Visited a hire firm that rents lifting aids to machine shops and assembly plants. They want a free-standing, pillar-mounted balancing arm: it carries the part while one operator guides it by hand. Volume is 150 a year. Strangers set these units up in a hurry, knock them about and run them two shifts a day.

**Work**
- 80 kg, anywhere from 1.5 m to 3.4 m from the pillar, over at least 210 degrees.
- 1.72 m of lift, starting no more than 100 mm above the floor.
- At least 25 m/min empty and 15 m/min loaded.
- Sideways push of 30 N at most. The arm stays where it is left.
- Tools hang from a ring of 16 mm wire or screw on by an M16 thread.

**Site**
- No fixing to the floor, which may be 20 mm out of level across the machine.
- Set up, it stands within 2.2 x 2.2 m of floor, under services at 3.2 m.
- Site forklifts carry it, from any side, on forks up to 125 x 45 mm. On the forks it is at most 2.4 m wide and 900 kg.
- Single-phase 220 V, 900 W.
- Indoors, with dust and coolant mist.

**Safety and upkeep**
- It must refuse to lift if it has been set up wrongly.
- It holds the load when power fails, and has an emergency stop within the operator's reach.
- The firm proof-lifts 125% of the rated load before each hire.
- Wearing parts are changed on site with hand tools.

Price matters, but they will pay for something that survives hire: a middle-range product.

We have the usual machine builder's shop: machining, sheet work, welding, painting, printing and electrical assembly. Outside suppliers cover castings, forgings, mouldings, rubber, gears, springs, extrusions and circuit boards.

The designer's answer:

**What a loose machine must resist**

The hook carries 80 kg and about 5 kg of handle. At 3.4 m the load makes 80 x 3.4 = 272 kg m about the column, and I estimate 171 kg m for the arms: 4.3 kN m together. The worst case is a hook caught under something fixed.

My first estimate of the mass was 645 kg, but adding up the steel gives nearer 740 kg. I use the low figure for tipping and the high one for transport.

**Legs or ballast**

Feet at the corners of a 960 mm base put the tipping line 452 mm from the column. A margin of 1.5 there needs (120 x 2.95 + 171) / 0.452, about 1,160 kg. The limit is 900 kg, so ballast alone loses.

Four swinging outriggers put jacks 1,215 mm out and the tipping line at 859 mm. The machine then tips at (645 x 0.859 - 171) / 2.54 = 151 kg on the hook, or 183 kg (1.8 kN) at 740 kg. I size the structure for 1.8 kN in the rope. Five 20 mm plates add some 158 kg low in the base.

Fixed legs would be simpler, but the base would always be 1.88 m wide. Folded along its sides, swinging legs bring it down to about 1.23 m for store and delivery. These pin in three positions: out, folded, and turned so that every fork opening is free.

A snag toward one jack puts (1.8 x 3.4 + 1.7) / 1.215, some 6.5 kN, on it. At the hinge, where a 40 mm hole leaves 20 mm of each flange, the 120 x 60 x 4 tube sees about 140 MPa, even without its welded bush. S235 takes that.

**Making the set-up prove itself**

On its corner feet the machine tips at 41 to 55 kg, so a forgotten leg is dangerous. Separate switches for leg, pin and jack would mean twelve. I use one per corner.

In the lower hinge plate, the holes for the hinge pin and the swung-out lock pin are slots, 4 mm longer inward. With its jack off the floor, a leg droops and carries its lock pin away from a microswitch. When the jack bears, the leg rises and the pin presses the switch. The four are in series and cut lifting only, so a load can still be lowered.

**A folding arm on a braced shoulder**

A single jib with a trolley would also reach inward, but its full 3.4 m would sweep the shop at every move. Links of 1,650 and 1,750 mm, folding 135 degrees each way, bring the hook in to 1.30 m.

Carried by the head's bearings alone, 4.3 kN m would put 219 MPa into the hollow 60/30 pivot pin. A brace under the inner arm therefore carries two rollers, which run on a stainless band round the column, 0.9 m below the bearings. The couple drops to 4.8 kN and the pin to about 25 MPa. Eccentric sleeves on the rollers level the arm.

The column is 203 x 8 tube. In a snag it sees 7.8 kN m: about 45 MPa across the isolator's 52 mm hole, and some three times that at the hole's edge. The arms are S355 box tube, 140 x 80 x 5 and 100 x 80 x 5, at about 70 MPa in the same case.

A stop pin gives 270 degrees between steel stops. Rubber blocks take the last 15 at each end, which leaves 240 free.

**An elbow that stays put**

The outer arm's fork straddles a barrel with two 45 x 85 taper roller bearings, whose cups are 122 mm apart at their middles. A snag loads each with 1.8 x 1.75 / 0.122 = 26 kN.

I estimate that rope and arm twist turn the elbow with up to 26 N m. A phenolic ring, pressed on the barrel's face by four spring stacks of 528 N at a mean radius of 48 mm, gives about 30 N m at a friction of 0.3. That costs the operator 30 / 1.75 = 17 N, and up to (30 + 26) / 1.75 = 32 N against the twist of a full load. Locked screws reset it as the ring wears.

**Lifting by rope from behind the column**

A hoist at the arm's tip would load the longest lever. A pneumatic arm needs air, which the sites don't promise. So an electric hoist sits behind the column, and a 5 mm rope runs over both arms. At the elbow it passes between two pulleys on a plate that turns to halve the bend. Hook height then changes by only about 14 mm over the whole fold.

The drum is 120 mm at the rope's centre. Rated load needs 85 x 9.81 x 0.06 = 50 N m. A 2.39 N m servo motor through 40:1 gives about 90 after losses, and 75 rpm at the drum is 28 m/min. The motor's spring brake holds 2.4 x 40 = 96 N m.

The drive's torque is capped at 85 N m, or 1.4 kN in the rope. Because the rotor's momentum comes on top, the drive also trips at 70 N m. The 125% proof lift needs 62.

**A handle that reads the hand**

Up and down buttons would make the operator steer instead of guide. The grip slides 1.5 mm each way on the load rod and pushes a small force sensor, and the hoist follows. A load cell weighs the load. A catch plate, 1 mm clear of the rod's head, keeps the load if the cell parts. The whole handle swivels on two ball bearings.

**Processes for 150 a year**

- Plates are laser-cut and tubes sawn, then welded. Head, barrel and fork lugs are bored after welding, so distortion doesn't reach the bearings.
- Pins, bushes and drum are turned.
- The hoist frame is sand-cast in A356: one pattern replaces a many-sided weldment.
- Its two ABS covers are vacuum-formed, with draft and generous corners, because 300 a year won't repay an injection mould.
- The handle cap is printed in PA12, which allows seats for buttons and display on a cone.
- Motor, reducer, bearings, switches, jacks and hook are bought.

**Cables, assembly and service**

The mains lead rises through the column and the hollow pivot pin. The handle cable runs inside both arms, loops under the elbow and coils round the rope, with a plug at each end of the coil.

The base is welded and wired upside down, then gets its legs. The column bolts on with six M16, the head drops over the pin, and brace, outer arm, hoist and handle follow. Rope and coil are changed with hand tools. The drag ring is trapped in the fork, so the outer arm has to be slung and drawn off to change it.

**Check against the note**

- Load and reach: met by calculation, 80 kg from 1.30 to 3.40 m.
- Sweep: met, 240 degrees free.
- Lift: met, 1.72 m from 35 mm above a level floor.
- Speed: met, 28 m/min empty; loaded it is set to 20.
- Push: missed by 2 N at the elbow when fully loaded and folded, 32 N against 30; 17 N without the twist. Less drag would barely hold the twist: will the hirer accept 32 N? The shoulder is to be tested.
- Staying put: to be tested. The shoulder has no drag and relies on a levelled base. A lean of 1 mm per metre turns it with 4.3 N m, so it needs a drag pad too.
- Tools: met, with a 30 mm hook bowl and an M16 thread.
- Floor: met; jacks go 62 mm down.
- Space: met, 1.88 m square and 2.83 m high.
- Forklift: openings and width met with the legs pinned out, 145 x 62 mm and 1.88 m. The added ballast brings the weight within 20 kg of the limit, so the 880 kg must be checked on a scale. The arm has to be folded, turned to stay within that width and tied, because nothing locks the shoulder. A shoulder lock pin must be added; the outer arm stays tied even then, as the elbow has only its drag. In the third position it is 2.16 m wide, and on each side one leg points toward the truck. Folded legs cover one opening on every side, so they have to be swung out first.
- Refusing to lift: met for a folded, unpinned or raised leg, but a lock pin dropped into the swung-out hole without its leg may also press the switch; that is to be tested. The circuit has one channel, so a stuck contact stays hidden; each jack must be tried at set-up. A jack a few millimetres short can already close its switch. Nothing senses a base that is out of level; that is left to a spirit level on the column. Each corner needs a second switch, in its own loop, pressed only by a swung-out leg that its jack has fully lifted. Lifting must need both loops, which the controller compares, and a tilt switch in the base.
- Power failure: met, 96 N m against 50.
- Emergency stop: on the handle, just above the hand; missed at the top of the lift, where it is 2.17 m above the floor. A short operator can't reach that, so a pull-cord stop must hang from the outer arm's tip.
- Proof lift: to be tested. The controller's cut-out at 110% load has to be set aside for it, and the start must be gentle to stay under the 70 N m trip.
- Supply: met; a loaded lift takes about 280 W at the hook.
- Dust and mist: gasketed covers, to be tested.
- Two shifts: to be tested. The elbow pulleys are only 15 rope diameters, so the rope will wear there first.
- Hand tools: met for rope and coil; missed for the drag ring, which needs the outer arm slung. Plugs fitted from below, through the spring holes, must replace it, and the barrel's face must be widened, as they would overhang its rim; their wear is to be tested.
- Price: not costed.

The thinnest margin is a snag stopped by the spring brake alone, if the drive fails. I estimate 1.55 to 1.75 kN, against tipping at 1.8 kN for 740 kg and 1.5 kN for 645 kg. At 645 kg even the drive's own trip, which I expect to let up to 1.5 kN through, leaves no margin. More ballast must bring the machine to 880 kg, still within the limit: it then tips at (880 x 0.859 - 171) / 2.54 = 230 kg, or 2.3 kN. The first machine must be weighed and both cases tested before release.

The model that follows shows none of these changes yet. All of them must be in it before release.

design.py (build123d, millimetres) builds the pieces and their assembly, and ends with product, the parts list, where each made piece names the folder of its shop programs. Its other words: bodies: what moves as one, the first standing still; joins: how the copies of a body hold; joints: a tree, each at 0 in the pose drawn; stops: copies that meet at the end of a range; couples: gears, screws, belts and cables; followers: pushed along until they touch; cables: drawn only; order: each copy with the way it comes from, and how far; show: about six seconds of the product at work; bends: pressed aside as the other moves; carries: the load of its use; yearly: how many are made in a year; spec: the ratings, loads, sizes and flows of such a product; drives: what moves each axis; tools: tool points with their payload. Part 1 of 5:

FILE: design.py
"""Movable pillar balancer, 80 kg at 3.4 m: ballasted base, column, folding jib, servo rope hoist and sensing handle."""

import functools
import math

from build123d import *


SHOULDER_POSE = 164
ELBOW_POSE = -116.5
HANDLE_POSE = 15
HANDLE_Z = 1760
HANDWHEEL_POSES = (0, -40, 35, 160)

# A bearing's seat is this much smaller than its ring: P7 for taper cups, N7 for ball bearings, and more in acetal
TIGHT, TIGHT_BALL, TIGHT_IN_POM = 0.04, 0.02, 0.08
# A shaft is this much smaller than a cone or an H7 bore that slides on it (g6), and is relieved this deep between its seats; its thread is 6g, and passes freely
SLIDING, RELIEF, RELIEF_SLOPE = 0.02, 0.5, 3
LEAD_IN = 0.8

# Base
BASE, BASE_Z, BASE_H, BASE_T = 960, 150, 130, 8
DECK_Z = BASE_Z + BASE_H
WALL_H = BASE_H - 2 * BASE_T
FORK_W, FORK_H, FORK_PITCH, FORK_Z = 145, 62, 644, 210
RIB_PITCH, RIB_PLAY, RIB_TAB, RIB_TAB_H, RIB_TAB_PITCH, RIB_TABS = 474, 0.3, 60, 4, 140, 7
BALLAST, BALLAST_T, BALLAST_PLATES = 450, 20, 5  # between the ribs
SEAT, PLATE_T, TAPPED_T = 410, 15, 16
DECK_HOLE_D = 18  # room for the flange bolts' tips
BASE_WAY_D = 40  # the leg switches' cable rises through ballast, deck and seat
FOOT_R, FOOT_THREAD, FOOT_H, FOOT_HOLE_D = 640, 24, 185, 26
PAD_D, PAD_H, SOLE_T = 100, 40, 8

# Outriggers
HINGE_R, HINGE_D, LOCK_R, LOCK_D, LOCK_HOLE_D, PIN_PLAY = 738, 25, 55, 16, 17, 0.3
END_PLAY, END_SHIM_T = 1, 0.9  # along a pin between welded plates; under its circlip, shim rings take it up
FOLD = 135
CARRY = 45  # pinned here, a leg leaves all fork openings free
HINGE_PLATE_TIP, HINGE_PLATE_HALF = 828, 99
LEG_W, LEG_H, LEG_WALL, LEG_CAP_T = 60, 120, 4, 4
LEG_ROOT, LEG_TIP, JACK_AT = -34, 528, 477
LEG_Z = BASE_Z + BASE_H / 2
BOSS_D = 40
JACK_NUT_Z, JACK_COLLAR_T, JACK_THREAD_L = 150, 8, 45
JACK_PITCH, WHEEL_Z, WHEEL_D, WHEEL_HUB_H = 3, 345, 160, 28
HINGE_HEAD_T, LOCK_HEAD_T, PIN_L = 10, 2, 167
PIN_FLAT, PIN_FLAT_L = 10.4, 23  # keeps the hinge pin from turning
EYE_D, EYE_WIRE, EYE_UP = 20, 4, 15
# A swung-out leg's pins have room inward in the lower plate, so that it droops until its jack bears and lifts it.
# Only then does the lock pin press the switch under the plate: one switch tells that the leg is out, pinned and standing on the floor.
DROOP, DROOP_END_PLAY, BUSH_END_PLAY = 4, 2.5, 2  # the slots' length, and the room that hinge pin and bush need to lean
LOCK_L, LOCK_NOSE_L, LOCK_NOSE_D = 180, 12, 6  # its nose leads it past the switch's lever
UNDER_Z, HINGE_GROOVE = BASE_Z - PLATE_T, -BASE_H - 2 * PLATE_T - DROOP_END_PLAY
LEG_SWITCH, LEG_SWITCH_CORNER, LEG_SWITCH_SCREWS = (27.8, 15.9, 10.3), 2, [(-11.1, 5.15), (11.1, -5.15)]  # V3 microswitch, DIN 41635 A
LEG_SWITCH_IN, LEG_SWITCH_PLAY = 1.5, 0.2  # a recess in the plate locates it
LEVER_PIVOT, LEVER_FACE, LEVER_L, LEVER_TOUCH, LEVER_SWING = (-11.5, 9), 10, 35, 32, 6.5
LEAD_D, LEAD_OUT, LEAD_Y, LEAD_BEND_R = 5, 19, 28, 20  # a switch's lead turns between the lock holes, and runs inward beside hinge and foot
PLATE_CLIP_RS, FLOOR_CLIP_R, UNDER_THREAD_L = (743, 548), 250, 8
JUNCTION_D, JUNCTION_H, JUNCTION_LUG_T, JUNCTION_SCREWS = 64, 32, 2.5, 90  # under the floor's middle
JUNCTION_GLAND_D, JUNCTION_GLAND_L, JUNCTION_HOLE_D = 16.6, 18, 17  # the gland in its back locates it in the floor

# Column
COLUMN_D, COLUMN_WALL = 203, 8
COLUMN_R = COLUMN_D / 2
FLANGE_D, FLANGE_T, FLANGE_PCD = 360, 20, 290
FLANGE_Z = DECK_Z + TAPPED_T
COLUMN_Z, COLUMN_TOP = FLANGE_Z + FLANGE_T, 2400
GUSSET_W, GUSSET_H, GUSSET_TOE, GUSSET_HOLLOW = 70, 160, 12, 8
TOP_PLATE_D, PIVOT_DISC_D, PIVOT_DISC_T = 225, 200, 20
TOP_SPIGOT_D, TOP_SPIGOT_H = 186, 5  # centres the top plate in the column
HUB_D, HUB_COLLAR_D, HUB_BORE, HUB_L, HUB_PROUD, HUB_PLAY = 90, 100, 70, 80, 5, 0.4  # faced and bored after welding, true to the band's seat
INLET_Z, INLET_ANGLE = 440, -45
SWITCH_Z, SWITCH_ANGLE, SWITCH_SIDE, SWITCH_SCREWS, SWITCH_BODY_D, SADDLE_T = 1235, 107, 88, 72, 44, 8
SWITCH_HOLE_D, SWITCH_BODY_L, SWITCH_GRIP_X, SWITCH_GRIP_Y, SWITCH_GRIP_L = 52, 58, 11, 15, 12  # the switch is wired from behind, and goes in with its leads on
COLUMN_EARTH_ANGLE = 20  # from the switch, under its saddle
LEVEL_Z, LEVEL_L, LEVEL_MAGNETS = 1076, 400, (60, 340)
BAND_Z, BAND_W, BAND_T, BAND_GAP, BAND_BEND_R, BAND_FLAT = 1662, 32, 3, 4, 4, 4
EAR_R, EAR_BOLT_R, EAR_ANGLE = 147, 118, -14

# Shoulder
HEAD_Z, HEAD_TOP, HEAD_WALL, LID_T, LID_PCD = 2445, 2690, 6, 5, 160
INSERT_H, INSERT_RIM, INSERT_SEAT = 50, 8, 42
SHOULDER_BEARING = (60, 110, 23.75, 22, 19, 2, 11.8, 13.126, -170.172, 187.151)  # 30212: bore, outside, width, cone, cup, corner, roller, lean, apex, to the roller
PIVOT_LAND_D, PIVOT_BORE, PIVOT_THREAD_L, PIVOT_FILLET = 80, 30, 16, 1.6
PIVOT_SPIGOT_L, PIVOT_TIGHT = 75, 0.09  # H7/u6: the pin is chilled and pressed into the hub
PIVOT_NUT = (60, 80, 11, 1.5, 8, 2.5)  # KM12 and MB12: thread, outside, height, washer, keyway's width and depth
PIVOT_Z = COLUMN_TOP + PLATE_T + PIVOT_DISC_T + HUB_PROUD
LOWER_CONE_Z = HEAD_Z + INSERT_SEAT - SHOULDER_BEARING[2]
UPPER_CONE_Z = HEAD_TOP - INSERT_SEAT + SHOULDER_BEARING[2]
PIVOT_TOP = 2686
SHOULDER_SWING, STOP_R, STOP_D, STOP_L, STOP_PLAY = 135, 77, 30, 25, 1  # the stop pin ends the swing before a roller meets the band's ears
STOP_SHANK_D, STOP_SHANK_L = 24, 18  # pressed into the lower insert
# A polyurethane block at each end of the track stops the jib, straight or folded, from a walking pace before the pin meets steel.
SLEW_BUFFER_W, SLEW_BUFFER_H, SLEW_BUFFER_L, SLEW_STROKE, SLEW_BULGE = 20, 25, 60, 20, 2
SLEW_TAIL_W, SLEW_TAIL_L, SLEW_TAIL_PLAY = 30, 8, 0.3
WAY_Z, WAY_D, WAY_MOUTH, WAY_WALL, WAY_CORNER, WAY_BEND_R = 2570, 12, 18, 2, 60, 35  # a tube leads the handle cable round the pivot pin
WAY_END = round(math.sqrt((COLUMN_R - HEAD_WALL) ** 2 - (WAY_D / 2 + WAY_WALL) ** 2) - 0.1, 1)
MAINS_D, MAINS_CLIP_Y = 8, 42  # the mains lead is clipped flat on the lid, and leaves on the side away from the rope
GROMMET_HOLE_D, GROMMET_BORE, GROMMET_LIP = 30, 24, 2  # in the lid and in the hoist's web
LID_EARTH, STUB_EARTHS = (-42, 22), [(-126, y) for y in (-12, 16)]  # straps bond the jib to the hoist's frame, and the lid to the jib
HOOD_D, HOOD_H, HOOD_WALL, HOOD_SCREWS = 48, 15, 3, 62

# Inner arm and brace
INNER_L, ARM_W, INNER_H, ARM_WALL, ARM_Z = 1650, 80, 140, 5, 2570
BRACE_T, BRACE_TOP, BRACE_ROOT, BRACE_END, BRACE_FOOT = 6, 2646, 115, 1020, 1760
UPRIGHT_X, UPRIGHT_WALL = 220, 4
SPACER_D, SPACER_BORE, SLEEVE_HOLE_D, BRACE_HOLE_D = 20, 14, 20.2, 13
ARM_BOLTS = [(x, z) for x in (154, 316, 983) for z in (2612, 2545)]
UPRIGHT_BOLTS = [(UPRIGHT_X, z) for z in (2457, 1937, 1862, 1787)]
TAB_XS, TAB_Z = (217, 550, 883), 2664
STRUT_X, STRUT_Z, STRUT_ANGLE, STRUT_HOLE_D, STRUT_HOLE_PITCH = 445, 2037, 44.5, 40, 204
STRUT_ROWS = {44: (-98, 92, 303, 487), -51: (-172, -70, 121, 321, 585)}  # across the strut: places along it
ROLLER_PLATE_Z, ROLLER_D, ROLLER_H, ROLLER_ANGLE, ROLLER_GAP = 1733, 110, 66, 21, 15
ROLLER_R = COLUMN_R + BAND_T + ROLLER_D / 2
ROLLER_Z = ROLLER_PLATE_Z - ROLLER_GAP - ROLLER_H
ROLLER_BEARING, ECCENTRIC = (25, 52, 15, 33.6), 1  # 6205: bore, outside, width, inner ring
SLEEVE_FLATS, SLEEVE_FLAT_H, COPE_PLAY = 27, 11, 0.1
STUB_END, STUB_H, STUB_Z, MOUNT_W, MOUNT_H = -150, 100, 2590, 140, 120
MOUNT_BOLTS = [(y, z) for y in (-55, 55) for z in (-30, 30)]
LOOP_FROM_X, LOOP_TO_X, GLAND_D = 1535, 385, 16

# Elbow
BARREL_D, BARREL_Z, BARREL_H = 108, 2490, 170
BARREL_SEAT, BARREL_BORE = 32, 76
SEAL_IN, SEAL_W = 2, 8  # both lips point up, so that old grease leaves at the top, away from the drag
NIPPLE_Z = 2585
GREASE_NIPPLE_D = 6  # thread, major diameter
GREASE_NIPPLE_DEEP = 5.5  # length of the thread
GREASE_NIPPLE_AF = 7  # hexagon, across flats
GREASE_NIPPLE_BODY = 3  # height of the hexagon
GREASE_NIPPLE_ANGLE = 0  # the head's lean from the thread's axis
GREASE_NIPPLE_Z = 3  # height at which the head's axis leaves the thread's
GREASE_NIPPLE_OUT = 0  # along the head's axis to its foot
GREASE_NIPPLE_HEAD = 6.5  # diameter of the head's bead, which the coupler grips
ELBOW_BEARING = (45, 85, 20.75, 19, 16, 1.5, 9.4, 13.06, -129.426, 143.826)  # 30209
ELBOW_NUT = (45, 65, 10, 1.25, 6, 2.5)  # KM9 and MB9
ELBOW_LAND_D, ELBOW_THREAD_L, SHAFT_HEAD_T, SHAFT_FLATS = 60, 20, 12, 50
LUG_T, LUG_GAP, LUG_HALF, LUG_BACK, LUG_END = 20, 2, 65, -70, 295
LOWER_LUG_Z, UPPER_LUG_Z = BARREL_Z - LUG_GAP - LUG_T, BARREL_Z + BARREL_H + LUG_GAP
FORK_GAP = BARREL_H + 2 * LUG_GAP
CONE_IN = BARREL_SEAT - ELBOW_BEARING[2]
CHEEK_T, CHEEK_END, OUTER_ROOT = 10, 350, 125
CUP_D, CUP_H, CUP_PCD, CUP_FLANGE_T, CUP_WALL = 92, 48, 108, 6, 8
DRAG_D, DRAG_BORE, DRAG_T, DRAG_PCD = 107, 78, 5, 104  # a dry friction ring under the barrel's end face, outside the seal
DRAG_RECESS_D, DRAG_RECESS, DRAG_HOLE_D = 110, 4, 16.5  # in the lower lug
DRAG_SPRING, DRAG_SEAT_T, DRAG_SCREW_L = (8.2, 16, 11.2), 3, 16  # a stack's bore, outside and length as set; a locked screw under each stack sets the drag
DRAG_SEAT_Z = BARREL_Z - DRAG_T - DRAG_SPRING[2] - DRAG_SEAT_T
ELBOW_RANGE, BUFFER_D, BUFFER_L, BUFFER_AT, BUFFER_Z = 135, 64, 60, 230, 2586
BRACKET_T, BRACKET_H, BRACKET_FACE, BRACKET_BEND, BRACKET_R = 6, 90, 112, 105, 8
ROPE_D, ROPE_Z = 5, 2720
PULLEY_D, PULLEY_W, PULLEY_PITCH_D, PULLEY_AT = 80, 20, 75, 42  # the gap between the rims is less than the rope
PULLEY_BEARING, PULLEY_CLIP = (15, 35, 11, 21.4), (37, 1.6)  # 6202, and its DIN 472 groove
GROOVE_R, GROOVE_FLANK = 2.7, 25
BUSH_SEAT_D, BUSH_SHAFT_D = 23, 19.97  # ISO 3547 wrapped bush 20 x 23: an H7 seat and an f7 shaft
BUSH = (20.07, BUSH_SEAT_D + TIGHT, 20)  # bore, outside and length as sold: its seat closes it to 20.03
CARRIER_T, CARRIER_WASHER_T, CARRIER_PIN_DEPTH = 12, 1.5, 60  # the pulley plate swivels in the elbow shaft
SHAFT_HOLLOW_D, CARRIER_SCREW_HOLE_D = 28, 9  # a shoulder screw goes up the hollow shaft into the carrier's pin, and its head under a web keeps the carrier in
SHAFT_TOP = UPPER_LUG_Z + LUG_T + SHAFT_HEAD_T
PULLEY_PLATE_TOP = SHAFT_TOP + CARRIER_WASHER_T + CARRIER_T

# Outer arm
OUTER_L, OUTER_H, OUTER_END = 1750, 100, 1620
OUTER_Z = BARREL_Z + BARREL_H / 2
BLIND_X, BLIND_D = 1000, 25
TIP_SOCKET_X = 1595  # the coiled cable unplugs here
TIP_T, TIP_START, TIP_END, TIP_FLOOR, TIP_TOP, ROOF_START, SHELF_START = 6, 1525, 1778, 2580, 2710, 1660, 1732
SHEAVE_D, SHEAVE_W, SHEAVE_PITCH_D, SHEAVE_Z = 110, 24, 100, 2645
SHEAVE_HEAD_D, SHEAVE_HEAD_T, SHEAVE_RECESS_D, SHEAVE_RECESS = 40, 6, 16, 2.5
SHEAVE_X = OUTER_L - SHEAVE_PITCH_D / 2
SHEAVE_BEARING, SHEAVE_CLIP = (20, 47, 14, 28.6), (49.5, 1.85)  # 6204, and its DIN 472 groove
KEEPER_Z, KEEPER_T, KEEPER_SCREWS, GUIDE_T, GUIDE_SCREWS = 2655, 15, 20, 16, 40
ROPE_WAY = 12  # passes the rope's swaged stop
COIL_R, COIL_TURNS, COIL_WIRE = 41, 24, 6
CLIP_WALL, CLIP_T, CLIP_REACH = 2.3, 1.8, 8.5
CLIP_R, CLIP_SCREW = COIL_WIRE / 2 + CLIP_WALL, COIL_WIRE / 2 + CLIP_REACH

# Hoist: x toward the column, y up, z along the drum
DRUM_PITCH_D = 120
HOIST_X, HOIST_Z = -335, ROPE_Z - DRUM_PITCH_D / 2
HOIST_HALF_W, HOIST_HALF_H, HOIST_CUT_X, HOIST_CUT_Y = 156.5, 166, 72, 48
FRAME_HALF, LIP_HALF, LIP_INSET, LIP_CORNER, FRAME_DRAFT, FRAME_FRONT = 75, 88, 5.5, 1.4, 1, 155
WEB_HALF, RIM_AT_WEB, RIM_AT_LIP, SPOT_Z = 6, 18, 15, 5
COVER_END, COVER_T, COVER_GAP, COVER_DRAFT, COVER_SCREW_X, COVER_SCREW_Z = 240, 3.1, 1.4, 3, 45, 82
GASKET_T = 2  # squeezed 30% in the cover's gap
COVER_WASHER, COVER_WASHER_SQUEEZE = (4, 7.5, 2), 0.4  # bore, outside, thickness; it seals a cover screw's hole
PANEL_X, PANEL_L, PANEL_W, PANEL_T = -152, 200, 70, 2
PANEL_SCREWS = [(y, z) for y in (-88, 88) for z in (-24, 24)]
FLUTE_Z, FLUTE_W = 55, 20  # these leave two ribs on each side of the panel
SCOOP_X, SCOOP_Y, SCOOP = -134, -137, (32, 80)  # a pocket in each lower corner
LAMPS = [(y, 22) for y in (-30, 0, 30)]
ROPE_SLOT, MOUTH_T, MOUTH_SCREWS = (16, 68), 10, [(y, 42) for y in (42, 78)]
ROPE_NOTCH_W, ROPE_NOTCH_Z = 17, 14
HOIST_GLAND, HOIST_WAY, GLAND_RECESS_D, GLAND_RECESS = (-72, -31), (-90, 22), 34, 4
REDUCER_D, REDUCER_PCD, REDUCER_FLANGE_T, REDUCER_BACK, RATIO = 90, 109, 8, -97, 40
REDUCER_SPOT_D = 124
OUTPUT_Z, OUTPUT_D, OUTPUT_PCD = 25, 63, 50  # ISO 9409-1-50-4-M6 flange
MOTOR_SIDE, MOTOR_L, MOTOR_PCD = 80, 132, 90
DRUM_FROM, DRUM_TO, DRUM_BORE, DRUM_WEB, DRUM_PILOT = 11, 87, 96, 10, 30
DRUM_D, GROOVE_LEAD, GROOVE_ROOT_D, GROOVE_FLAT = 118.4, 6, 114.8, 2
ANCHOR_Y, ANCHOR_Z, ANCHOR_W, ROPE_EXIT_Z = 38, 78.5, 7, 31.5
PILLAR_R, PILLAR_D, PILLAR_ANGLES, BEARING_PLATE_Z = 74, 14, (110, 230, 350), 91
PILLAR_IN = 4  # a pillar stands this deep in the frame and in the plate
BEARING_PLATE_TOP = BEARING_PLATE_Z + PLATE_T
# A geared cam switch on the drum's shaft holds the three limits. A worm screw sets each cam, anywhere in the drum's 2,500; one degree of a cam is 8 mm of rope.
LIMIT_SIDE, LIMIT_Z, LIMIT_L, LIMIT_SCREW_ZS = 56, 146, 70, (161, 196)
LIMIT_SHAFT_D, LIMIT_FLAT, LIMIT_FLAT_L, LIMIT_SHAFT_IN = 12, 5, 13, 20
COUPLING_D, COUPLING_Z, COUPLING_L, COUPLING_BORE_L, COUPLING_SCREW_IN = 26, 109, 32, 14, 7
DRUM_SEAT_END, DRUM_SHAFT_END = COUPLING_Z - 1, COUPLING_Z + LIMIT_FLAT_L
LIMIT_BRACKET_W, LIMIT_BRACKET_T, LIMIT_BRACKET_SCREWS = 44, 3, [(-11, 47), (11, 47)]
# The limits as set for a level floor: the hook stops 35 above it, the final limit trips 40 over the top one, and the coiled cable would close 615 up.
LIFT_UP, LIFT_DOWN = 520, 1200
ROPE_PER_DEGREE = math.pi * DRUM_PITCH_D / 360
SLACK_AT, SLACK_ARM, SLACK_ROLLER_D, SLACK_SWING, SLACK_T = (103, 30), 30, 14, 25, 16  # the taut rope holds this switch's roller down, under the empty handle too
SLACK_SCREWS = [(-10, -18), (10, -18)]
TORQUE_CAP = 85  # N m at the drum: 1.4 kN in the rope, and the crane tips at 1.8
BOARD_T, CONTROL_BOARD, CONTROL_AT, CONTROL_UP = 1.6, (130, 76), (0, -72), 12
CONTROL_PLUGS = {"handle": (50, 0), "brake": (36, 29), "supply": (36, -29), "drive": (-36, 29), "limits": (0, 29), "slack": (22, 29), "outriggers": (-15.5, 29),
                 "lamp 1": (-56, -15), "lamp 2": (-56, 0), "lamp 3": (-56, 15)}
CONTROL_HOLES = [(x, y) for x in (-60, 60) for y in (-33, 33)]
DRIVE_AT, DRIVE_SCREWS = (0, 108), 168
SUPPLY_AT, SUPPLY_SCREWS = (-108, 0), 74
FILTER_AT, FILTER_SCREWS = (15, -115), 84
RESISTOR_AT, RESISTOR_SCREWS = (0, 120), 116
WEB_WAYS, DRIVE_CLIP_AT = [(108, -55), (-105, 75)], (-52, 32)  # cables cross the web below the rope or behind the drum
EARTH_AT, FRONT_EARTH = (-60, -85), (10, 20)

# Handle: z down from its top
SWIVEL_D, ROPE_CAP_H, SWIVEL_END, CAP_SCREW_R, CROSS_Z, SOCKET_Z = 62, 28, -86, 26, -15, -43
CAP_FLANGE_D, CAP_FLANGE_T = 72, 5
SWIVEL_FLUTES, SWIVEL_FLUTE_D, SWIVEL_FLUTE_L, SWIVEL_FLUTE_DEEP = 8, 12, 46, 1.5
SWIVEL_BEARING, SWIVEL_SEAT_Z = (20, 42, 12, 27), -82  # 6004
SPINDLE_NUT, SPINDLE_THREAD_L = (20, 32, 6, 1, 4, 2), 9  # KM4 and MB4
SPINDLE_TOP, SPINDLE_FLANGE_Z, SPINDLE_FLANGE_T, SPINDLE_END, SPINDLE_SCREW_R, SLIP_SCREW_R = -50, -92, 6, -128, 21, 14
CAP_TOP, CAP_TOP_D, HEAD_D, SHELL_TOP, SHELL_END, SHELL_BORE = -88, 106, 130, -133, -186, 122
CROWN_D, CROWN_SLOPE, CROWN_R = 136, 15, 30
CAP_FLUTE_R, CAP_FLUTE_DEEP, CAP_FLUTE_ANGLE = 8, 1.2, 11
FLOOR_IN, FLOOR_END, TIE_R, TIE_ANGLES = -194, -203, 54, (55, 145, 235, 325)
KEY_Z, BUTTON_ANGLES, STOP_ANGLE, DISPLAY_ANGLE, KEY_WALL = -112, (10, 190), 100, 280, 5
CELL_END, ROD_END, TOOL_THREAD, TOOL_THREAD_L = -150, -358, 16, 22
ROD_D = BUSH_SHAFT_D - 0.01  # before its zinc
CELL_FLATS, SPANNER_FLATS, SPANNER_FLAT_L = 30, 22, 10  # on the load cell, and on spindle and rod, to torque the studs
# The catch plate hangs from the spindle, clear of the rod's head. It holds the head's flats, so that neither stud can unscrew, and carries the load if the cell parts.
ROD_HEAD_D, ROD_LEDGE_T, CATCH_GAP, CATCH_PLAY = 30, 6, 1, 0.3
CATCH_D, CATCH_T, CATCH_R, CATCH_ANGLES, CATCH_SWING = 62, 5, 23, (90, 210, 330), 60  # its slots let it follow the flats to any angle
ROD_LEDGE_Z = CELL_END - ROD_LEDGE_T
CATCH_Z = ROD_LEDGE_Z - CATCH_GAP - CATCH_T
GRIP_D, GRIP_FLARE_D, GRIP_BORE = 48, 62, BUSH[1] - TIGHT_IN_POM
# Both of the grip's stops are the floor's faces, so warmth doesn't shift them: its top meets the lower, the heads of two shoulder screws the upper. Its foot is free.
GRIP_PLAY, GRIP_FOOT_GAP = 1.5, 3
GRIP_TOP = FLOOR_END - GRIP_PLAY
GRIP_PEGS, GRIP_PEG_HOLE_D, GRIP_PEG_L = [(0, -22), (0, 22)], 9, FLOOR_IN - FLOOR_END + 2 * GRIP_PLAY  # they also take the grip's twist off the sensor
FLOOR_BUSH_L, SHELL_PLAY = 10, 0.3  # a bush centres the floor on the rod, as the grip is, and the shell leaves it free to do so
POST_D, POST_L, POST_HOLE_D = 10, 12, 13  # a rubber post pushes the sensor, with some 45 N at either stop, and gives sideways
SENSOR_X, SENSOR_TIP_Y, SENSOR_SCREW_YS, HAND_SENSOR_X = 22, -8, (20, 28), -37
HANDLE_BOARD_D, HANDLE_BOARD_UP, HANDLE_BOARD_R, HANDLE_BOARD_ANGLES = 96, 18, 41, (100, 220, 340)
HANDLE_PLUG_R, HANDLE_PLUGS = 39, {"grip": 10, "load": 42, "stop": 72, "line": 136, "hand": 168, "button 2": 196, "display": 256, "button 1": 304}
SPARE_R, SPARE_Z = 9, -151  # a spare turn in each lead from above lets the board come 60 out of the shell
CLEVIS_D, CLEVIS_END, CLEVIS_SLOT, CLEVIS_SLOT_Z, HOOK_PIN_Z, CLEVIS_LOCK_Z, CLEVIS_FORK_D = 56, -436, 13, -400, -421, -369, 48
HOOK_DROP, HOOK_D, HOOK_THROAT = 73, 62, 30

UP = (Align.CENTER, Align.CENTER, Align.MIN)
DOWN = (Align.CENTER, Align.CENTER, Align.MAX)
CUT = Mode.SUBTRACT
PITCH = {3: 0.5, 4: 0.7, 5: 0.8, 6: 1, 8: 1.25, 10: 1.5, 12: 1.75, 16: 2, 24: 3}


def sin(degrees):
    return math.sin(math.radians(degrees))


def cos(degrees):
    return math.cos(math.radians(degrees))


def tan(degrees):
    return math.tan(math.radians(degrees))


def polar(r, degrees):
    return r * cos(degrees), r * sin(degrees)


def circle_of(d, count, start=0):
    return [polar(d / 2, start + 360 * k / count) for k in range(count)]


def on_strut(along, across=0):
    return STRUT_X + along * cos(STRUT_ANGLE) - across * sin(STRUT_ANGLE), STRUT_Z + along * sin(STRUT_ANGLE) + across * cos(STRUT_ANGLE)


def outline(points, plane=Plane.XY):
    """A polygon. A third figure rounds that corner, or chamfers it if it is negative."""
    area = sum(a[0] * b[1] - a[1] * b[0] for a, b in zip(points, points[1:] + points[:1]))
    with BuildSketch(plane) as sketch:
        Polygon(*[p[:2] for p in (points if area > 0 else points[::-1])], align=None)
        for x, y, size in (p for p in points if len(p) == 3):
            corner = sketch.vertices().sort_by_distance((x, y, 0))[0]
            fillet(corner, size) if size > 0 else chamfer(corner, -size)
    return sketch.sketch


def half_section(*points):
    """The (radius, z) outline of a turned piece. A third figure chamfers that corner, or rounds it if it is negative."""
    return outline([(p[0], p[1], -p[2]) if len(p) == 3 else p for p in points], Plane.XZ)


def both_sides(*points):
    """An outline that is symmetric about x, from its upper half."""
    return [*points, *((p[0], -p[1], *p[2:]) for p in points[::-1] if p[1])]


def arc_band(r, width, start, end):
    """A part of a ring about the origin, from one angle to another."""
    with BuildSketch() as sketch:
        with BuildLine():
            inner, outer = CenterArc((0, 0), r - width / 2, start, end - start), CenterArc((0, 0), r + width / 2, start, end - start)
            Line(inner @ 0, outer @ 0)
            Line(inner @ 1, outer @ 1)
        make_face()
    return sketch.sketch


def box_section(w, h, wall, x):
    with BuildSketch(Plane.YZ.offset(x)) as sketch:
        RectangleRounded(w, h, 2 * wall)
        RectangleRounded(w - 2 * wall, h - 2 * wall, wall, mode=CUT)
    return sketch.sketch


def bent_section(t, moves):
    """A strip seen edge on, from the origin along x: lengths of flat, and (angle, inside radius) of bends."""
    at, heading, parts = Vector(0, t / 2), 0, []
    for move in moves:
        if isinstance(move, tuple):
            angle, r = move[0], math.copysign(move[1] + t / 2, move[0])
            centre = at + Vector(*polar(r, heading + 90))
            arcs = [Edge.make_three_point_arc(*[centre + Vector(*polar(r + side, heading - 90 + angle * k / 2)) for k in range(3)]) for side in (t / 2, -t / 2)]
            heading += angle
            at = centre + Vector(*polar(r, heading - 90))
        else:
            arcs = [Edge.make_line(*[at + Vector(*polar(side, heading - 90)) + Vector(*polar(move * k, heading)) for k in (0, 1)]) for side in (t / 2, -t / 2)]
            at += Vector(*polar(move, heading))
        parts.append(arcs)
    ends = [Edge.make_line(parts[0][0] @ 0, parts[0][1] @ 0), Edge.make_line(parts[-1][0] @ 1, parts[-1][1] @ 1)]
    return Plane.XZ * Face(Wire([edge for arcs in parts for edge in arcs] + ends))


def tapped(d, depth):
    """The room of a blind tapped hole under z = 0, with its drilled run-out."""
    with BuildPart() as room:
        Cylinder(d / 2, depth, align=DOWN)
        Cylinder((d - PITCH[d]) / 2, depth + 2 * PITCH[d], align=DOWN)
    return room.part


def keyway(nut, length):
    """The room for a tab washer's key, on the +y side of a threaded end that lies under z = 0."""
    d, _, _, _, width, deep = nut
    with BuildPart() as room:
        with BuildSketch(Plane.XZ.offset(deep - d / 2)):
            SlotCenterToCenter(2 * length, width, rotation=90)
        extrude(amount=-deep - 1)
    return room.part


def relieved(r, start, end):
    """The corners of a shaft's relieved middle, from one seat of radius r up to the other."""
    return [(r, start), (r - RELIEF, start + RELIEF_SLOPE), (r - RELIEF, end - RELIEF_SLOPE), (r, end)]


def radial(angle, r, z):
    """A place at radius r whose z points outward."""
    return Rot(0, 0, angle) * Pos(r, 0, z) * Rot(0, 90, 0)


FLIP = Rot(180, 0, 0)
STAND = Rot(90, 0, 0)  # a flat piece's y goes up, its z toward -y
ACROSS = Plane.YZ.location  # a flat piece's y goes up, its z toward +x
BRACE_SPACERS = [(958, 2489), (840, 2489), (316, 2489), *((x, TAB_Z) for x in TAB_XS), *(on_strut(s, row) for row, places in STRUT_ROWS.items() for s in places)]
BRACE_BOLTS = ARM_BOLTS + UPRIGHT_BOLTS + BRACE_SPACERS
FLANGE_BOLTS, FOOT_HOLES = circle_of(FLANGE_PCD, 6, 30), circle_of(2 * FOOT_R, 4, 45)
LOCK_HOLES = [(HINGE_R + LOCK_R * cos(a), LOCK_R * sin(a)) for a in (0, -FOLD, CARRY)]
LEG_SWITCH_PLACE = Pos(LOCK_R + LOCK_D / 2 + LEVER_FACE, -LEVER_PIVOT[0] - LEVER_TOUCH) * Rot(0, 0, 90)
LEG_SWITCH_HOLES = [tuple((Pos(HINGE_R, 0) * LEG_SWITCH_PLACE * Pos(*at)).position)[:2] for at in LEG_SWITCH_SCREWS]
LEAD_CLIP_R, LEAD_CLIP_SCREW = LEAD_D / 2 + CLIP_WALL, LEAD_D / 2 + CLIP_REACH
PLATE_CLIP_HOLES = [(r, LEAD_Y + LEAD_CLIP_SCREW) for r in PLATE_CLIP_RS]
UNDER_THREADS = [(3, LEG_SWITCH_HOLES, LEG_SWITCH_IN), (5, PLATE_CLIP_HOLES, 0)]
FLOOR_CLIP_HOLES = [tuple(Vector(FLOOR_CLIP_R, LEAD_Y + LEAD_CLIP_SCREW).rotate(Axis.Z, 45 + 90 * k))[:2] for k in range(4)]
JUNCTION_HOLES = circle_of(JUNCTION_SCREWS, 2)
ROLLER_BOLTS = [polar(ROLLER_R, side * ROLLER_ANGLE) for side in (1, -1)]
ROLLER_BOLTS = [(x - ECCENTRIC * sin(a), y + ECCENTRIC * cos(a)) for (x, y), a in zip(ROLLER_BOLTS, (ROLLER_ANGLE, 180 - ROLLER_ANGLE))]
PILLARS = [polar(PILLAR_R, a) for a in PILLAR_ANGLES]
CONTROL_POSTS = [(CONTROL_AT[0] + x, CONTROL_AT[1] + y) for x, y in CONTROL_HOLES]
HANDLE_POSTS = [polar(HANDLE_BOARD_R, a) for a in HANDLE_BOARD_ANGLES]
UNIT_SCREWS = [(at[0] + side * pitch / 2, at[1]) for at, pitch in ((DRIVE_AT, DRIVE_SCREWS), (FILTER_AT, FILTER_SCREWS), (RESISTOR_AT, RESISTOR_SCREWS)) for side in (-1, 1)]
SUPPLY_HOLES = [(SUPPLY_AT[0], SUPPLY_AT[1] + side * SUPPLY_SCREWS / 2) for side in (-1, 1)]
SLACK_HOLES = [(SLACK_AT[0] + x, SLACK_AT[1] + y) for x, y in SLACK_SCREWS]
CATCH_SCREWS = [polar(CATCH_R, a) for a in CATCH_ANGLES]
DRIVE_CLIP_HOLE = (DRIVE_CLIP_AT[0] + CLIP_SCREW, DRIVE_CLIP_AT[1])
CUP_SCREWS, DRAG_SPRINGS = circle_of(CUP_PCD, 4), circle_of(DRAG_PCD, 4, 45)
HOOD_HOLES, MAINS_CLIP_HOLE = circle_of(HOOD_SCREWS, 2), (MAINS_D / 2 + CLIP_REACH, MAINS_CLIP_Y)
FRAME_BOLTS = [(STUB_Z + z - HOIST_Z, y) for y, z in MOUNT_BOLTS]


# ---------------------------------------------------------------- base and outriggers

def make_deck():
    with BuildPart() as p:
        Box(BASE, BASE, BASE_T, align=UP)
        with Locations(*FLANGE_BOLTS):
            Hole(DECK_HOLE_D / 2)
        Hole(BASE_WAY_D / 2)
    return p.part


def make_base_floor():
    with BuildPart() as p:
        Box(BASE, BASE, BASE_T, align=UP)
        with Locations(*FOOT_HOLES):
            Hole(FOOT_HOLE_D / 2)
        Hole(JUNCTION_HOLE_D / 2)
        with Locations(*FLOOR_CLIP_HOLES, *JUNCTION_HOLES):
            Hole(2.5)
        with BuildSketch():
            with PolarLocations(RIB_PITCH / 2, 4), GridLocations(0, RIB_TAB_PITCH, 1, RIB_TABS):
                Rectangle(BASE_T + 2 * RIB_PLAY, RIB_TAB + 2 * RIB_PLAY)  # the ribs' tabs are plug-welded in these
        extrude(amount=BASE_T, mode=CUT)
    return p.part


def make_base_side():
    with BuildPart() as p:
        with BuildSketch():
            with Locations((-BASE_T / 2, WALL_H / 2)):
                Rectangle(BASE - BASE_T, WALL_H)
            with Locations(*[(side * FORK_PITCH / 2, FORK_Z - BASE_Z - BASE_T) for side in (-1, 1)]):
                RectangleRounded(FORK_W, FORK_H, 5, mode=CUT)
        extrude(amount=BASE_T)
    return p.part


def rib(slot_z):
    """A web from wall to wall, which crosses two others in slots of half its depth."""
    with BuildPart() as p:
        with BuildSketch():
            with Locations((0, WALL_H / 2)):
                Rectangle(BASE - 2 * BASE_T, WALL_H)
            with GridLocations(RIB_TAB_PITCH, 0, RIB_TABS, 1):
                Rectangle(RIB_TAB, 2 * RIB_TAB_H)
            with Locations((0, FORK_Z - BASE_Z - BASE_T)), GridLocations(FORK_PITCH, 0, 2, 1):
                RectangleRounded(FORK_W, FORK_H, 12, mode=CUT)
            with Locations((0, slot_z)), GridLocations(RIB_PITCH, 0, 2, 1):
                Rectangle(BASE_T + 2 * RIB_PLAY, WALL_H, mode=CUT)
        extrude(amount=BASE_T)
    return p.part


def make_base_rib():
    return rib(0)


def make_cross_rib():
    return rib(WALL_H)


def make_ballast_plate():
    with BuildPart() as p:
        with BuildSketch():
            RectangleRounded(BALLAST, BALLAST, 15)
            Circle(BASE_WAY_D / 2, mode=CUT)
        extrude(amount=BALLAST_T)
    return p.part


def make_column_seat():
    with BuildPart() as p:
        with BuildSketch():
            RectangleRounded(SEAT, SEAT, 5)
        extrude(amount=TAPPED_T)
        with Locations(*FLANGE_BOLTS):
            Hole(8)
        Hole(BASE_WAY_D / 2)
    return p.part


def hinge_plate():
    corner = BASE / math.sqrt(2)
    with BuildPart() as p:
        extrude(outline(both_sides((corner - 2 * HINGE_PLATE_HALF, 0, 4), (corner - HINGE_PLATE_HALF, HINGE_PLATE_HALF, 4), (HINGE_PLATE_TIP, 50, 28))), PLATE_T)
        with Locations(*LOCK_HOLES):
            Hole(LOCK_HOLE_D / 2)
    return p.part


def make_upper_hinge_plate():
    with BuildPart() as p:
        add(hinge_plate())
        with Locations((HINGE_R, 0)):
            Hole((HINGE_D + PIN_PLAY) / 2)
    return p.part


def make_lower_hinge_plate():
    with BuildPart() as p:
        add(hinge_plate())
        with BuildSketch():  # the slots let the leg droop when it is swung out or pinned for carrying
            with Locations((HINGE_R - DROOP / 2, 0)):
                SlotCenterToCenter(DROOP, HINGE_D + PIN_PLAY)
            split(bisect_by=Plane.XZ.offset(-PIN_FLAT - PIN_PLAY))
            with Locations(*[(x - DROOP / 2, y) for x, y in LOCK_HOLES[::2]]):
                SlotCenterToCenter(DROOP, LOCK_HOLE_D)
        extrude(amount=PLATE_T, mode=CUT)
        with Locations((FOOT_R, 0)):
            Hole(FOOT_THREAD / 2)
        with BuildSketch(Pos(HINGE_R, 0) * LEG_SWITCH_PLACE):
            RectangleRounded(*[size + 2 * LEG_SWITCH_PLAY for size in LEG_SWITCH[:2]], LEG_SWITCH_CORNER + LEG_SWITCH_PLAY)
        extrude(amount=LEG_SWITCH_IN, mode=CUT)
        for d, holes, z in UNDER_THREADS:
            with Locations(*[Pos(x, y, z) * FLIP for x, y in holes]):
                add(tapped(d, UNDER_THREAD_L), mode=CUT)
    return p.part


def make_outrigger_tube():
    with BuildPart() as p:
        extrude(box_section(LEG_W, LEG_H, LEG_WALL, LEG_ROOT), LEG_TIP - LEG_ROOT)
        with Locations((0, 0), (JACK_AT, 0)):
            Hole(BOSS_D / 2)
        with Locations((LOCK_R, 0)):
            Hole(LOCK_HOLE_D / 2)
    return p.part


def make_outrigger_cap():
    with BuildPart() as p:
        with BuildSketch():
            RectangleRounded(LEG_W, LEG_H, 2 * LEG_WALL)
        extrude(amount=LEG_CAP_T)
    return p.part


def make_hinge_bush():
    r, half = BOSS_D / 2 - 0.1, (BASE_H - BUSH_END_PLAY) / 2
    with BuildPart() as p:
        revolve(half_section((HINGE_D / 2, -half, 0.8), (r, -half, 0.8), (r, half, 0.8), (HINGE_D / 2, half, 0.8)), Axis.Z)
    return p.part


def make_jack_nut():
    r, below = BOSS_D / 2 - 0.1, JACK_NUT_Z - LEG_Z - LEG_H / 2
    with BuildPart() as p:
        revolve(half_section((12.5, below), (r, below, 1), (r, 0), (26, 0), (26, JACK_COLLAR_T, 1), (FOOT_THREAD / 2, JACK_COLLAR_T),
                             (FOOT_THREAD / 2, JACK_COLLAR_T - JACK_THREAD_L), (12.5, JACK_COLLAR_T - JACK_THREAD_L)), Axis.Z)
    return p.part


def make_hinge_pin():
    r, groove = (HINGE_D - PIN_PLAY) / 2, HINGE_GROOVE
    with BuildPart() as p:
        revolve(half_section((0, -PIN_L), (r, -PIN_L, 1), (r, groove - 1.3), (11.95, groove - 1.3), (11.95, groove), (r, groove),  # DIN 471 groove
                             (r, 0), (18, 0), (18, HINGE_HEAD_T, 1), (0, HINGE_HEAD_T)), Axis.Z)
        with Locations((0, 0, HINGE_HEAD_T)):
            add(tapped(6, 14), mode=CUT)
        with Locations((0, PIN_FLAT, -PIN_L)):
            Box(HINGE_D, 5, PIN_FLAT_L, align=(Align.CENTER, Align.MIN, Align.MIN), mode=CUT)
    return p.part


def make_lock_pin():
    with BuildPart() as p:
        revolve(half_section((0, -LOCK_L), (LOCK_NOSE_D / 2, -LOCK_L), (LOCK_D / 2, LOCK_NOSE_L - LOCK_L), (LOCK_D / 2, 0, 0.5), (0, 0)), Axis.Z)
        add(tapped(6, 14), mode=CUT)
    return p.part

# ---------------------------------------------------------------- column

def make_column():
    with BuildPart() as p:
        with BuildSketch():
            Circle(COLUMN_R)
            Circle(COLUMN_R - COLUMN_WALL, mode=CUT)
        extrude(amount=COLUMN_TOP - COLUMN_Z)
        with Locations(radial(INLET_ANGLE, COLUMN_R, INLET_Z - COLUMN_Z)):
            Hole(8, 20)
        with Locations(radial(SWITCH_ANGLE, COLUMN_R, SWITCH_Z - COLUMN_Z)):
            Hole(SWITCH_HOLE_D / 2, 20)
            with GridLocations(SWITCH_SCREWS, 0, 2, 1):
                Hole(2.5, 20)
        with Locations(radial(SWITCH_ANGLE + COLUMN_EARTH_ANGLE, COLUMN_R, SWITCH_Z - COLUMN_Z)):
            Hole(2, 20)
    return p.part


def make_foot_flange():
    with BuildPart() as p:
        Cylinder(FLANGE_D / 2, FLANGE_T, align=UP)
        Hole(60)
        with Locations(*FLANGE_BOLTS):
            Hole(9)
    return p.part


def make_gusset():
    with BuildPart() as p:
        with BuildSketch():
            with BuildLine():
                edge = Polyline((GUSSET_TOE, GUSSET_H), (0, GUSSET_H), (0, GUSSET_TOE), (GUSSET_TOE, 0), (GUSSET_W, 0), (GUSSET_W, GUSSET_TOE))
                SagittaArc(edge @ 1, edge @ 0, GUSSET_HOLLOW)
            make_face()
        extrude(amount=BASE_T)
    return p.part


def top_plate_blank():
    with BuildPart() as p:
        Cylinder(TOP_PLATE_D / 2, TOP_SPIGOT_H + PLATE_T, align=UP)
        Hole((HUB_D + HUB_PLAY) / 2)
    return p.part


def make_top_plate():
    with BuildPart() as p:
        add(top_plate_blank())
        with BuildSketch():
            Circle(TOP_PLATE_D)
            Circle(TOP_SPIGOT_D / 2, mode=CUT)
        extrude(amount=TOP_SPIGOT_H, mode=CUT)
    return p.part


def pivot_hub(stock):
    """stock: what is left on the top face and in the bore until the column is welded."""
    bore, collar = HUB_BORE / 2 - stock, COLUMN_TOP - TOP_SPIGOT_H - PIVOT_Z
    with BuildPart() as p:
        revolve(half_section((bore, -HUB_L), (HUB_COLLAR_D / 2, -HUB_L, 1), (HUB_COLLAR_D / 2, collar), (HUB_D / 2, collar), (HUB_D / 2, stock), (bore, stock)), Axis.Z)
    return p.part


def make_pivot_hub():
    with BuildPart() as p:
        add(pivot_hub(0))
        CounterSinkHole(HUB_BORE / 2, HUB_BORE / 2 + PIVOT_FILLET, HUB_L, 90)
    return p.part


SLEW_FACE = SHOULDER_SWING + math.degrees((STOP_D / 2 - SLEW_STROKE) / STOP_R)
SLEW_BACK = SLEW_FACE + math.degrees(SLEW_BUFFER_L / STOP_R)
SLEW_TAIL = SLEW_BACK - math.degrees(SLEW_TAIL_L / STOP_R)


def make_pivot_disc():
    with BuildPart() as p:
        Cylinder(PIVOT_DISC_D / 2, PIVOT_DISC_T, align=UP)
        Hole((HUB_D + HUB_PLAY) / 2)
        with BuildSketch():  # the stop pin's track, with a buffer's pocket at each end
            add(arc_band(STOP_R, STOP_D + 2 * STOP_PLAY, -SHOULDER_SWING, SHOULDER_SWING))
            add(arc_band(STOP_R, SLEW_BUFFER_W + 2 * SLEW_BULGE, -SLEW_BACK, SLEW_BACK))
            tail = SLEW_TAIL - math.degrees(SLEW_TAIL_PLAY / STOP_R)
            for side in (1, -1):
                add(arc_band(STOP_R, SLEW_TAIL_W + 2 * SLEW_TAIL_PLAY, *sorted((side * tail, side * SLEW_BACK))))
                with Locations(polar(STOP_R, side * SHOULDER_SWING)):
                    Circle(STOP_D / 2)
        extrude(amount=PIVOT_DISC_T, mode=CUT)
    return p.part


def make_slew_buffer():
    with BuildPart() as p:
        with BuildSketch():
            add(arc_band(STOP_R, SLEW_BUFFER_W, SLEW_FACE, SLEW_BACK))
            add(arc_band(STOP_R, SLEW_TAIL_W, SLEW_TAIL, SLEW_BACK))
        extrude(amount=SLEW_BUFFER_H)
    return p.part


def make_pivot_pin():
    r, land, top, spigot = SHOULDER_BEARING[0] / 2, LOWER_CONE_Z - PIVOT_Z, PIVOT_TOP - PIVOT_Z, (HUB_BORE + PIVOT_TIGHT) / 2
    seat, run_out, cone = r - SLIDING / 2, top - PIVOT_THREAD_L, SHOULDER_BEARING[3] + 2
    with BuildPart() as p:
        revolve(half_section((PIVOT_BORE / 2, -PIVOT_SPIGOT_L, 2), (spigot, -PIVOT_SPIGOT_L, 2), (spigot, 0, -PIVOT_FILLET), (PIVOT_LAND_D / 2, 0), (PIVOT_LAND_D / 2, land, 2), (seat, land, -PIVOT_FILLET),
                             *relieved(seat, land + cone, UPPER_CONE_Z - PIVOT_Z - cone), (seat, run_out - 1), (r, run_out), (r, top, 1.5), (PIVOT_BORE / 2, top, 2)), Axis.Z)
        with Locations((0, 0, top)):
            add(keyway(PIVOT_NUT, PIVOT_THREAD_L), mode=CUT)
    return p.part


def band_moves():
    out, side = COLUMN_R + BAND_T + BAND_BEND_R, BAND_GAP / 2 + BAND_T + BAND_BEND_R
    short = math.degrees(math.atan2(BAND_FLAT, out) + math.asin(side / math.hypot(out, BAND_FLAT)))
    ear, bend = EAR_R - out * cos(short) - BAND_FLAT * sin(short), (short - 90, BAND_BEND_R)
    return [ear, bend, BAND_FLAT, (360 - 2 * short, COLUMN_R), BAND_FLAT, bend, ear]


def make_roller_band():
    with BuildPart() as p:
        extrude(bent_section(BAND_T, band_moves()), BAND_W / 2, both=True)
        with Locations((EAR_R - EAR_BOLT_R, 0, 0)):
            Hole(3.3, 12)
    return p.part


def make_switch_saddle():
    with BuildPart() as p:
        with BuildSketch():
            RectangleRounded(SWITCH_SIDE, SWITCH_SIDE, 6)
        extrude(amount=-SADDLE_T - 12)
        with Locations((0, 0, -SADDLE_T - COLUMN_R)):
            Cylinder(COLUMN_R, 2 * SWITCH_SIDE, rotation=(0, 90, 0), mode=CUT)
        Hole(SWITCH_HOLE_D / 2)
        with GridLocations(SWITCH_SCREWS, 0, 2, 1):
            Hole(2.8)
        with Locations(Pos(0, 0, -SADDLE_T - COLUMN_R) * Rot(-COLUMN_EARTH_ANGLE, 0, 0) * Pos(0, 0, COLUMN_R)):  # room for the earth screw and its wire
            Cylinder(6, 12, mode=CUT)
            Box(7, 14, 9, align=(Align.CENTER, Align.MAX, Align.CENTER), mode=CUT)
    return p.part


# ---------------------------------------------------------------- head, inner arm and brace

def make_head_shell():
    with BuildPart() as p:
        with BuildSketch():
            Circle(COLUMN_R)
            Circle(COLUMN_R - HEAD_WALL, mode=CUT)
        extrude(amount=HEAD_TOP - HEAD_Z - 2 * INSERT_RIM)
        with Locations(*[radial(a, COLUMN_R, WAY_Z - HEAD_Z - INSERT_RIM) for a in (0, 180)]):
            CounterSinkHole(WAY_D / 2, WAY_MOUTH / 2, 20, 90)  # no sharp edge meets the cable
    return p.part


def head_insert(upper):
    seat, spigot = (SHOULDER_BEARING[1] - TIGHT) / 2, COLUMN_R - HEAD_WALL - 0.2
    with BuildPart() as p:
        revolve(half_section((seat, 0, 1), (COLUMN_R, 0, 1), (COLUMN_R, INSERT_RIM), (spigot, INSERT_RIM), (spigot, 22, 1), (70, 22), (70, INSERT_H, 1),
                             (seat - 5, INSERT_H), (seat - 5, INSERT_SEAT), (seat, INSERT_SEAT)), Axis.Z)
        if upper:
            with Locations(*[Pos(*at) * FLIP for at in circle_of(LID_PCD, 4, 45)]):
                add(tapped(6, 13), mode=CUT)
    return p.part


def make_lower_insert():
    with BuildPart() as p:
        add(head_insert(False))
        with Locations(Pos(STOP_R, 0) * FLIP):
            CounterSinkHole(STOP_SHANK_D / 2, STOP_SHANK_D / 2 + LEAD_IN, STOP_SHANK_L + 1, 90)
    return p.part


def make_upper_insert():
    return head_insert(True)


def make_stop_pin():
    r, top = (STOP_SHANK_D + TIGHT) / 2, STOP_L + STOP_SHANK_L
    with BuildPart() as p:
        revolve(half_section((0, 0), (STOP_D / 2, 0, 1), (STOP_D / 2, STOP_L), (r, STOP_L, -LEAD_IN), (r, top, 1), (0, top)), Axis.Z)
    return p.part


def make_head_lid():
    with BuildPart() as p:
        Cylinder(COLUMN_R - 1, LID_T, align=UP)
        for d, places in ((GROMMET_HOLE_D, [(0, 0)]), (6.6, circle_of(LID_PCD, 4, 45)), (4, [*HOOD_HOLES, LID_EARTH]), (5, [MAINS_CLIP_HOLE])):
            with Locations(*places):
                Hole(d / 2)
    return p.part


def make_lead_hood():
    """It covers the mains lead where the rope runs over the lid."""
    r, inside = HOOD_D / 2, HOOD_H - HOOD_WALL
    with BuildPart() as p:
        with BuildSketch():
            SlotCenterToCenter(HOOD_SCREWS, 13)
        extrude(amount=HOOD_WALL)
        revolve(half_section((0, 0), (r, 0), (r, HOOD_H, -6), (0, HOOD_H)), Axis.Z)
        revolve(half_section((0, 0), (r - HOOD_WALL, 0), (r - HOOD_WALL, inside, -3), (0, inside)), Axis.Z, mode=CUT)
        Box(MAINS_D + 2, HOOD_D, inside - 0.5, align=(Align.CENTER, Align.MIN, Align.MIN), mode=CUT)
        with Locations(*HOOD_HOLES):
            Hole(2.25)
    return p.part


WAY = [(-WAY_END, 0), (-WAY_CORNER, 0), (0, WAY_CORNER), (WAY_CORNER, 0), (WAY_END, 0)]


def make_cable_guide():
    with BuildPart() as p:
        with BuildLine():
            FilletPolyline(*WAY, radius=WAY_BEND_R)
        with BuildSketch(Plane.YZ.offset(-WAY_END)):
            Circle(WAY_D / 2 + WAY_WALL)
            Circle(WAY_D / 2, mode=CUT)
        sweep()
    return p.part


def make_hoist_stub():
    with BuildPart() as p:
        extrude(box_section(ARM_W, STUB_H, ARM_WALL, STUB_END), -STUB_END)
        Hole(COLUMN_R + COPE_PLAY)
        with Locations(*[(x, y, STUB_H / 2) for x, y in STUB_EARTHS]):
            Hole(2, 2 * ARM_WALL)
    return p.part


def mount_plate(way_d):
    with BuildPart() as p:
        with BuildSketch():
            RectangleRounded(MOUNT_W, MOUNT_H, 6)
        extrude(amount=PLATE_T)
        with Locations(*MOUNT_BOLTS):
            Hole(5.5)
        with Locations((-HOIST_WAY[1], HOIST_Z + HOIST_WAY[0] - STUB_Z)):
            Hole(way_d / 2)
    return p.part


def make_hoist_plate():
    return mount_plate(20)


def make_hoist_foot():
    return mount_plate(18)


def make_inner_arm():
    with BuildPart() as p:
        extrude(box_section(ARM_W, INNER_H, ARM_WALL, 0), INNER_L)
        Hole(COLUMN_R + COPE_PLAY)
        with Locations((INNER_L, 0)):
            Hole(BARREL_D / 2 + COPE_PLAY)
        with Locations(*[Pos(x, 0, z - ARM_Z) * STAND for x, z in ARM_BOLTS]):
            Hole(SLEEVE_HOLE_D / 2)
        with Locations((LOOP_FROM_X, 0, -INNER_H / 2)):
            Hole(GLAND_D / 2, 10)
    return p.part


def make_brace_plate():
    back, front, under = UPRIGHT_X - ARM_W / 2, UPRIGHT_X + ARM_W / 2, ARM_Z - INNER_H / 2 - 6
    tabs = [corner for x in TAB_XS for corner in ((x - 22, BRACE_TOP, 4), (x - 16, TAB_Z + 17, 7), (x + 16, TAB_Z + 17, 7), (x + 22, BRACE_TOP, 4))]
    with BuildPart() as p:
        extrude(outline([(BRACE_ROOT, BRACE_TOP, 3), *tabs, (BRACE_END, BRACE_TOP, 3), (BRACE_END, under, 5), (front + 10, BRACE_FOOT, 5), (back, BRACE_FOOT, 3),
                         (back, 1960, 3), (front + 2, 1960, 4), (767, 2455, 8), (767, under, 8), (345, under, 8), (front, 2404, 4), (back, 2404, 3), (back, under, 5), (BRACE_ROOT, under, 3)]), BRACE_T)
        with Locations(*BRACE_BOLTS):
            Hole(BRACE_HOLE_D / 2)
        with Locations(*[on_strut(k * STRUT_HOLE_PITCH) for k in range(3)]):
            Hole(STRUT_HOLE_D / 2)
    return p.part


def make_brace_spacer():
    with BuildPart() as p:
        Cylinder(SPACER_D / 2, ARM_W, align=UP)
        Hole(SPACER_BORE / 2)
    return p.part


def make_crush_sleeve():  # a spacer welded through a tube, so that its bolt clamps solid steel
    return make_brace_spacer()


def make_upright():
    foot = ROLLER_PLATE_Z + TAPPED_T
    with BuildPart() as p:
        extrude(box_section(ARM_W, ARM_W, UPRIGHT_WALL, 0), ARM_Z - INNER_H / 2 - foot)
        with Locations(*[Pos(z - foot, 0, 0) * STAND for _, z in UPRIGHT_BOLTS]):
            Hole(SLEEVE_HOLE_D / 2)
    return p.part


def make_roller_plate():
    with BuildPart() as p:
        with BuildSketch():
            add(outline(both_sides((45, 116, 6), (175, 116, 60), (322, 48, 30))))
            Circle(COLUMN_R + 10, mode=CUT)
        extrude(amount=TAPPED_T)
        with Locations(*ROLLER_BOLTS):
            Hole(8)
    return p.part


def make_roller():
    seat, w = (ROLLER_BEARING[1] - TIGHT_BALL) / 2, ROLLER_BEARING[2]
    with BuildPart() as p:
        revolve(half_section((seat, 0, 0.5), (ROLLER_D / 2, 0, 2), (ROLLER_D / 2, ROLLER_H, 2), (seat, ROLLER_H, 0.5),
                             (seat, ROLLER_H - w), (seat - 3, ROLLER_H - w), (seat - 3, w), (seat, w)), Axis.Z)
    return p.part


def make_roller_spacer():
    bore, length = ROLLER_BEARING[0] / 2 + 0.1, ROLLER_H - 2 * ROLLER_BEARING[2]
    with BuildPart() as p:
        revolve(half_section((bore, 0, 0.5), (15.5, 0, 0.5), (15.5, length, 0.5), (bore, length, 0.5)), Axis.Z)
    return p.part


def make_eccentric_sleeve():
    r = ROLLER_BEARING[0] / 2
    with BuildPart() as p:
        revolve(half_section((0, 0), (r, 0, 0.5), (r, ROLLER_H), (16, ROLLER_H), (16, ROLLER_H + ROLLER_GAP, 0.5), (0, ROLLER_H + ROLLER_GAP)), Axis.Z)
        with Locations((0, ECCENTRIC)):
            Hole(8.25)
        with Locations(*[(side * (SLEEVE_FLATS / 2 + 5), 0, ROLLER_H + ROLLER_GAP) for side in (-1, 1)]):
            Box(10, 40, SLEEVE_FLAT_H, align=DOWN, mode=CUT)
    return p.part


def make_elbow_barrel():
    seat, r, bore = (ELBOW_BEARING[1] - TIGHT) / 2, BARREL_D / 2, BARREL_BORE / 2
    with BuildPart() as p:
        revolve(half_section((seat, 0, 1), (r, 0, 1), (r, BARREL_H, 1), (seat, BARREL_H, 1), (seat, BARREL_H - BARREL_SEAT),
                             (bore, BARREL_H - BARREL_SEAT), (bore, BARREL_SEAT), (seat, BARREL_SEAT)), Axis.Z)
        with Locations(radial(0, r, NIPPLE_Z - BARREL_Z)):
            Hole(3, r)
    return p.part


def bracket_moves():
    r = BRACKET_R + BRACKET_T / 2
    lean = BRACKET_BEND - (180 - ELBOW_RANGE)
    rise = (BRACKET_FACE + r * tan(BRACKET_BEND / 2)) * sin(ELBOW_RANGE) + BRACKET_T / 2 * (cos(180 - ELBOW_RANGE) - cos(lean))
    return [BRACKET_FACE, (BRACKET_BEND, BRACKET_R), rise / sin(lean) - r * tan(BRACKET_BEND / 2)]


BRACKET_OUT = ARM_W / 2 + CHEEK_T + BUFFER_L
BRACKET_ROOT = BRACKET_OUT + BRACKET_T + (ARM_W / 2) / sin(ELBOW_RANGE)


def make_buffer_bracket():
    with BuildPart() as p:
        extrude(bent_section(BRACKET_T, bracket_moves()), BRACKET_H / 2, both=True)
        with Locations((BUFFER_AT - BRACKET_ROOT, 0, 0)):
            Hole(5, 10)
    return p.part


def make_drag_pad():
    """Its lobes lie on the springs, and key it in their holes."""
    with BuildPart() as p:
        with BuildSketch() as ring:
            Circle(DRAG_D / 2)
            with Locations(*DRAG_SPRINGS):
                Circle(DRAG_SPRING[1] / 2)
            fillet([corner for corner in ring.vertices() if min(abs(corner.X), abs(corner.Y)) > 1], 3.2)
            Circle(DRAG_BORE / 2, mode=CUT)
        extrude(amount=DRAG_T)
    return p.part


def make_drag_seat():
    with BuildPart() as p:
        Cylinder(DRAG_SPRING[1] / 2, DRAG_SEAT_T, align=UP)
    return p.part
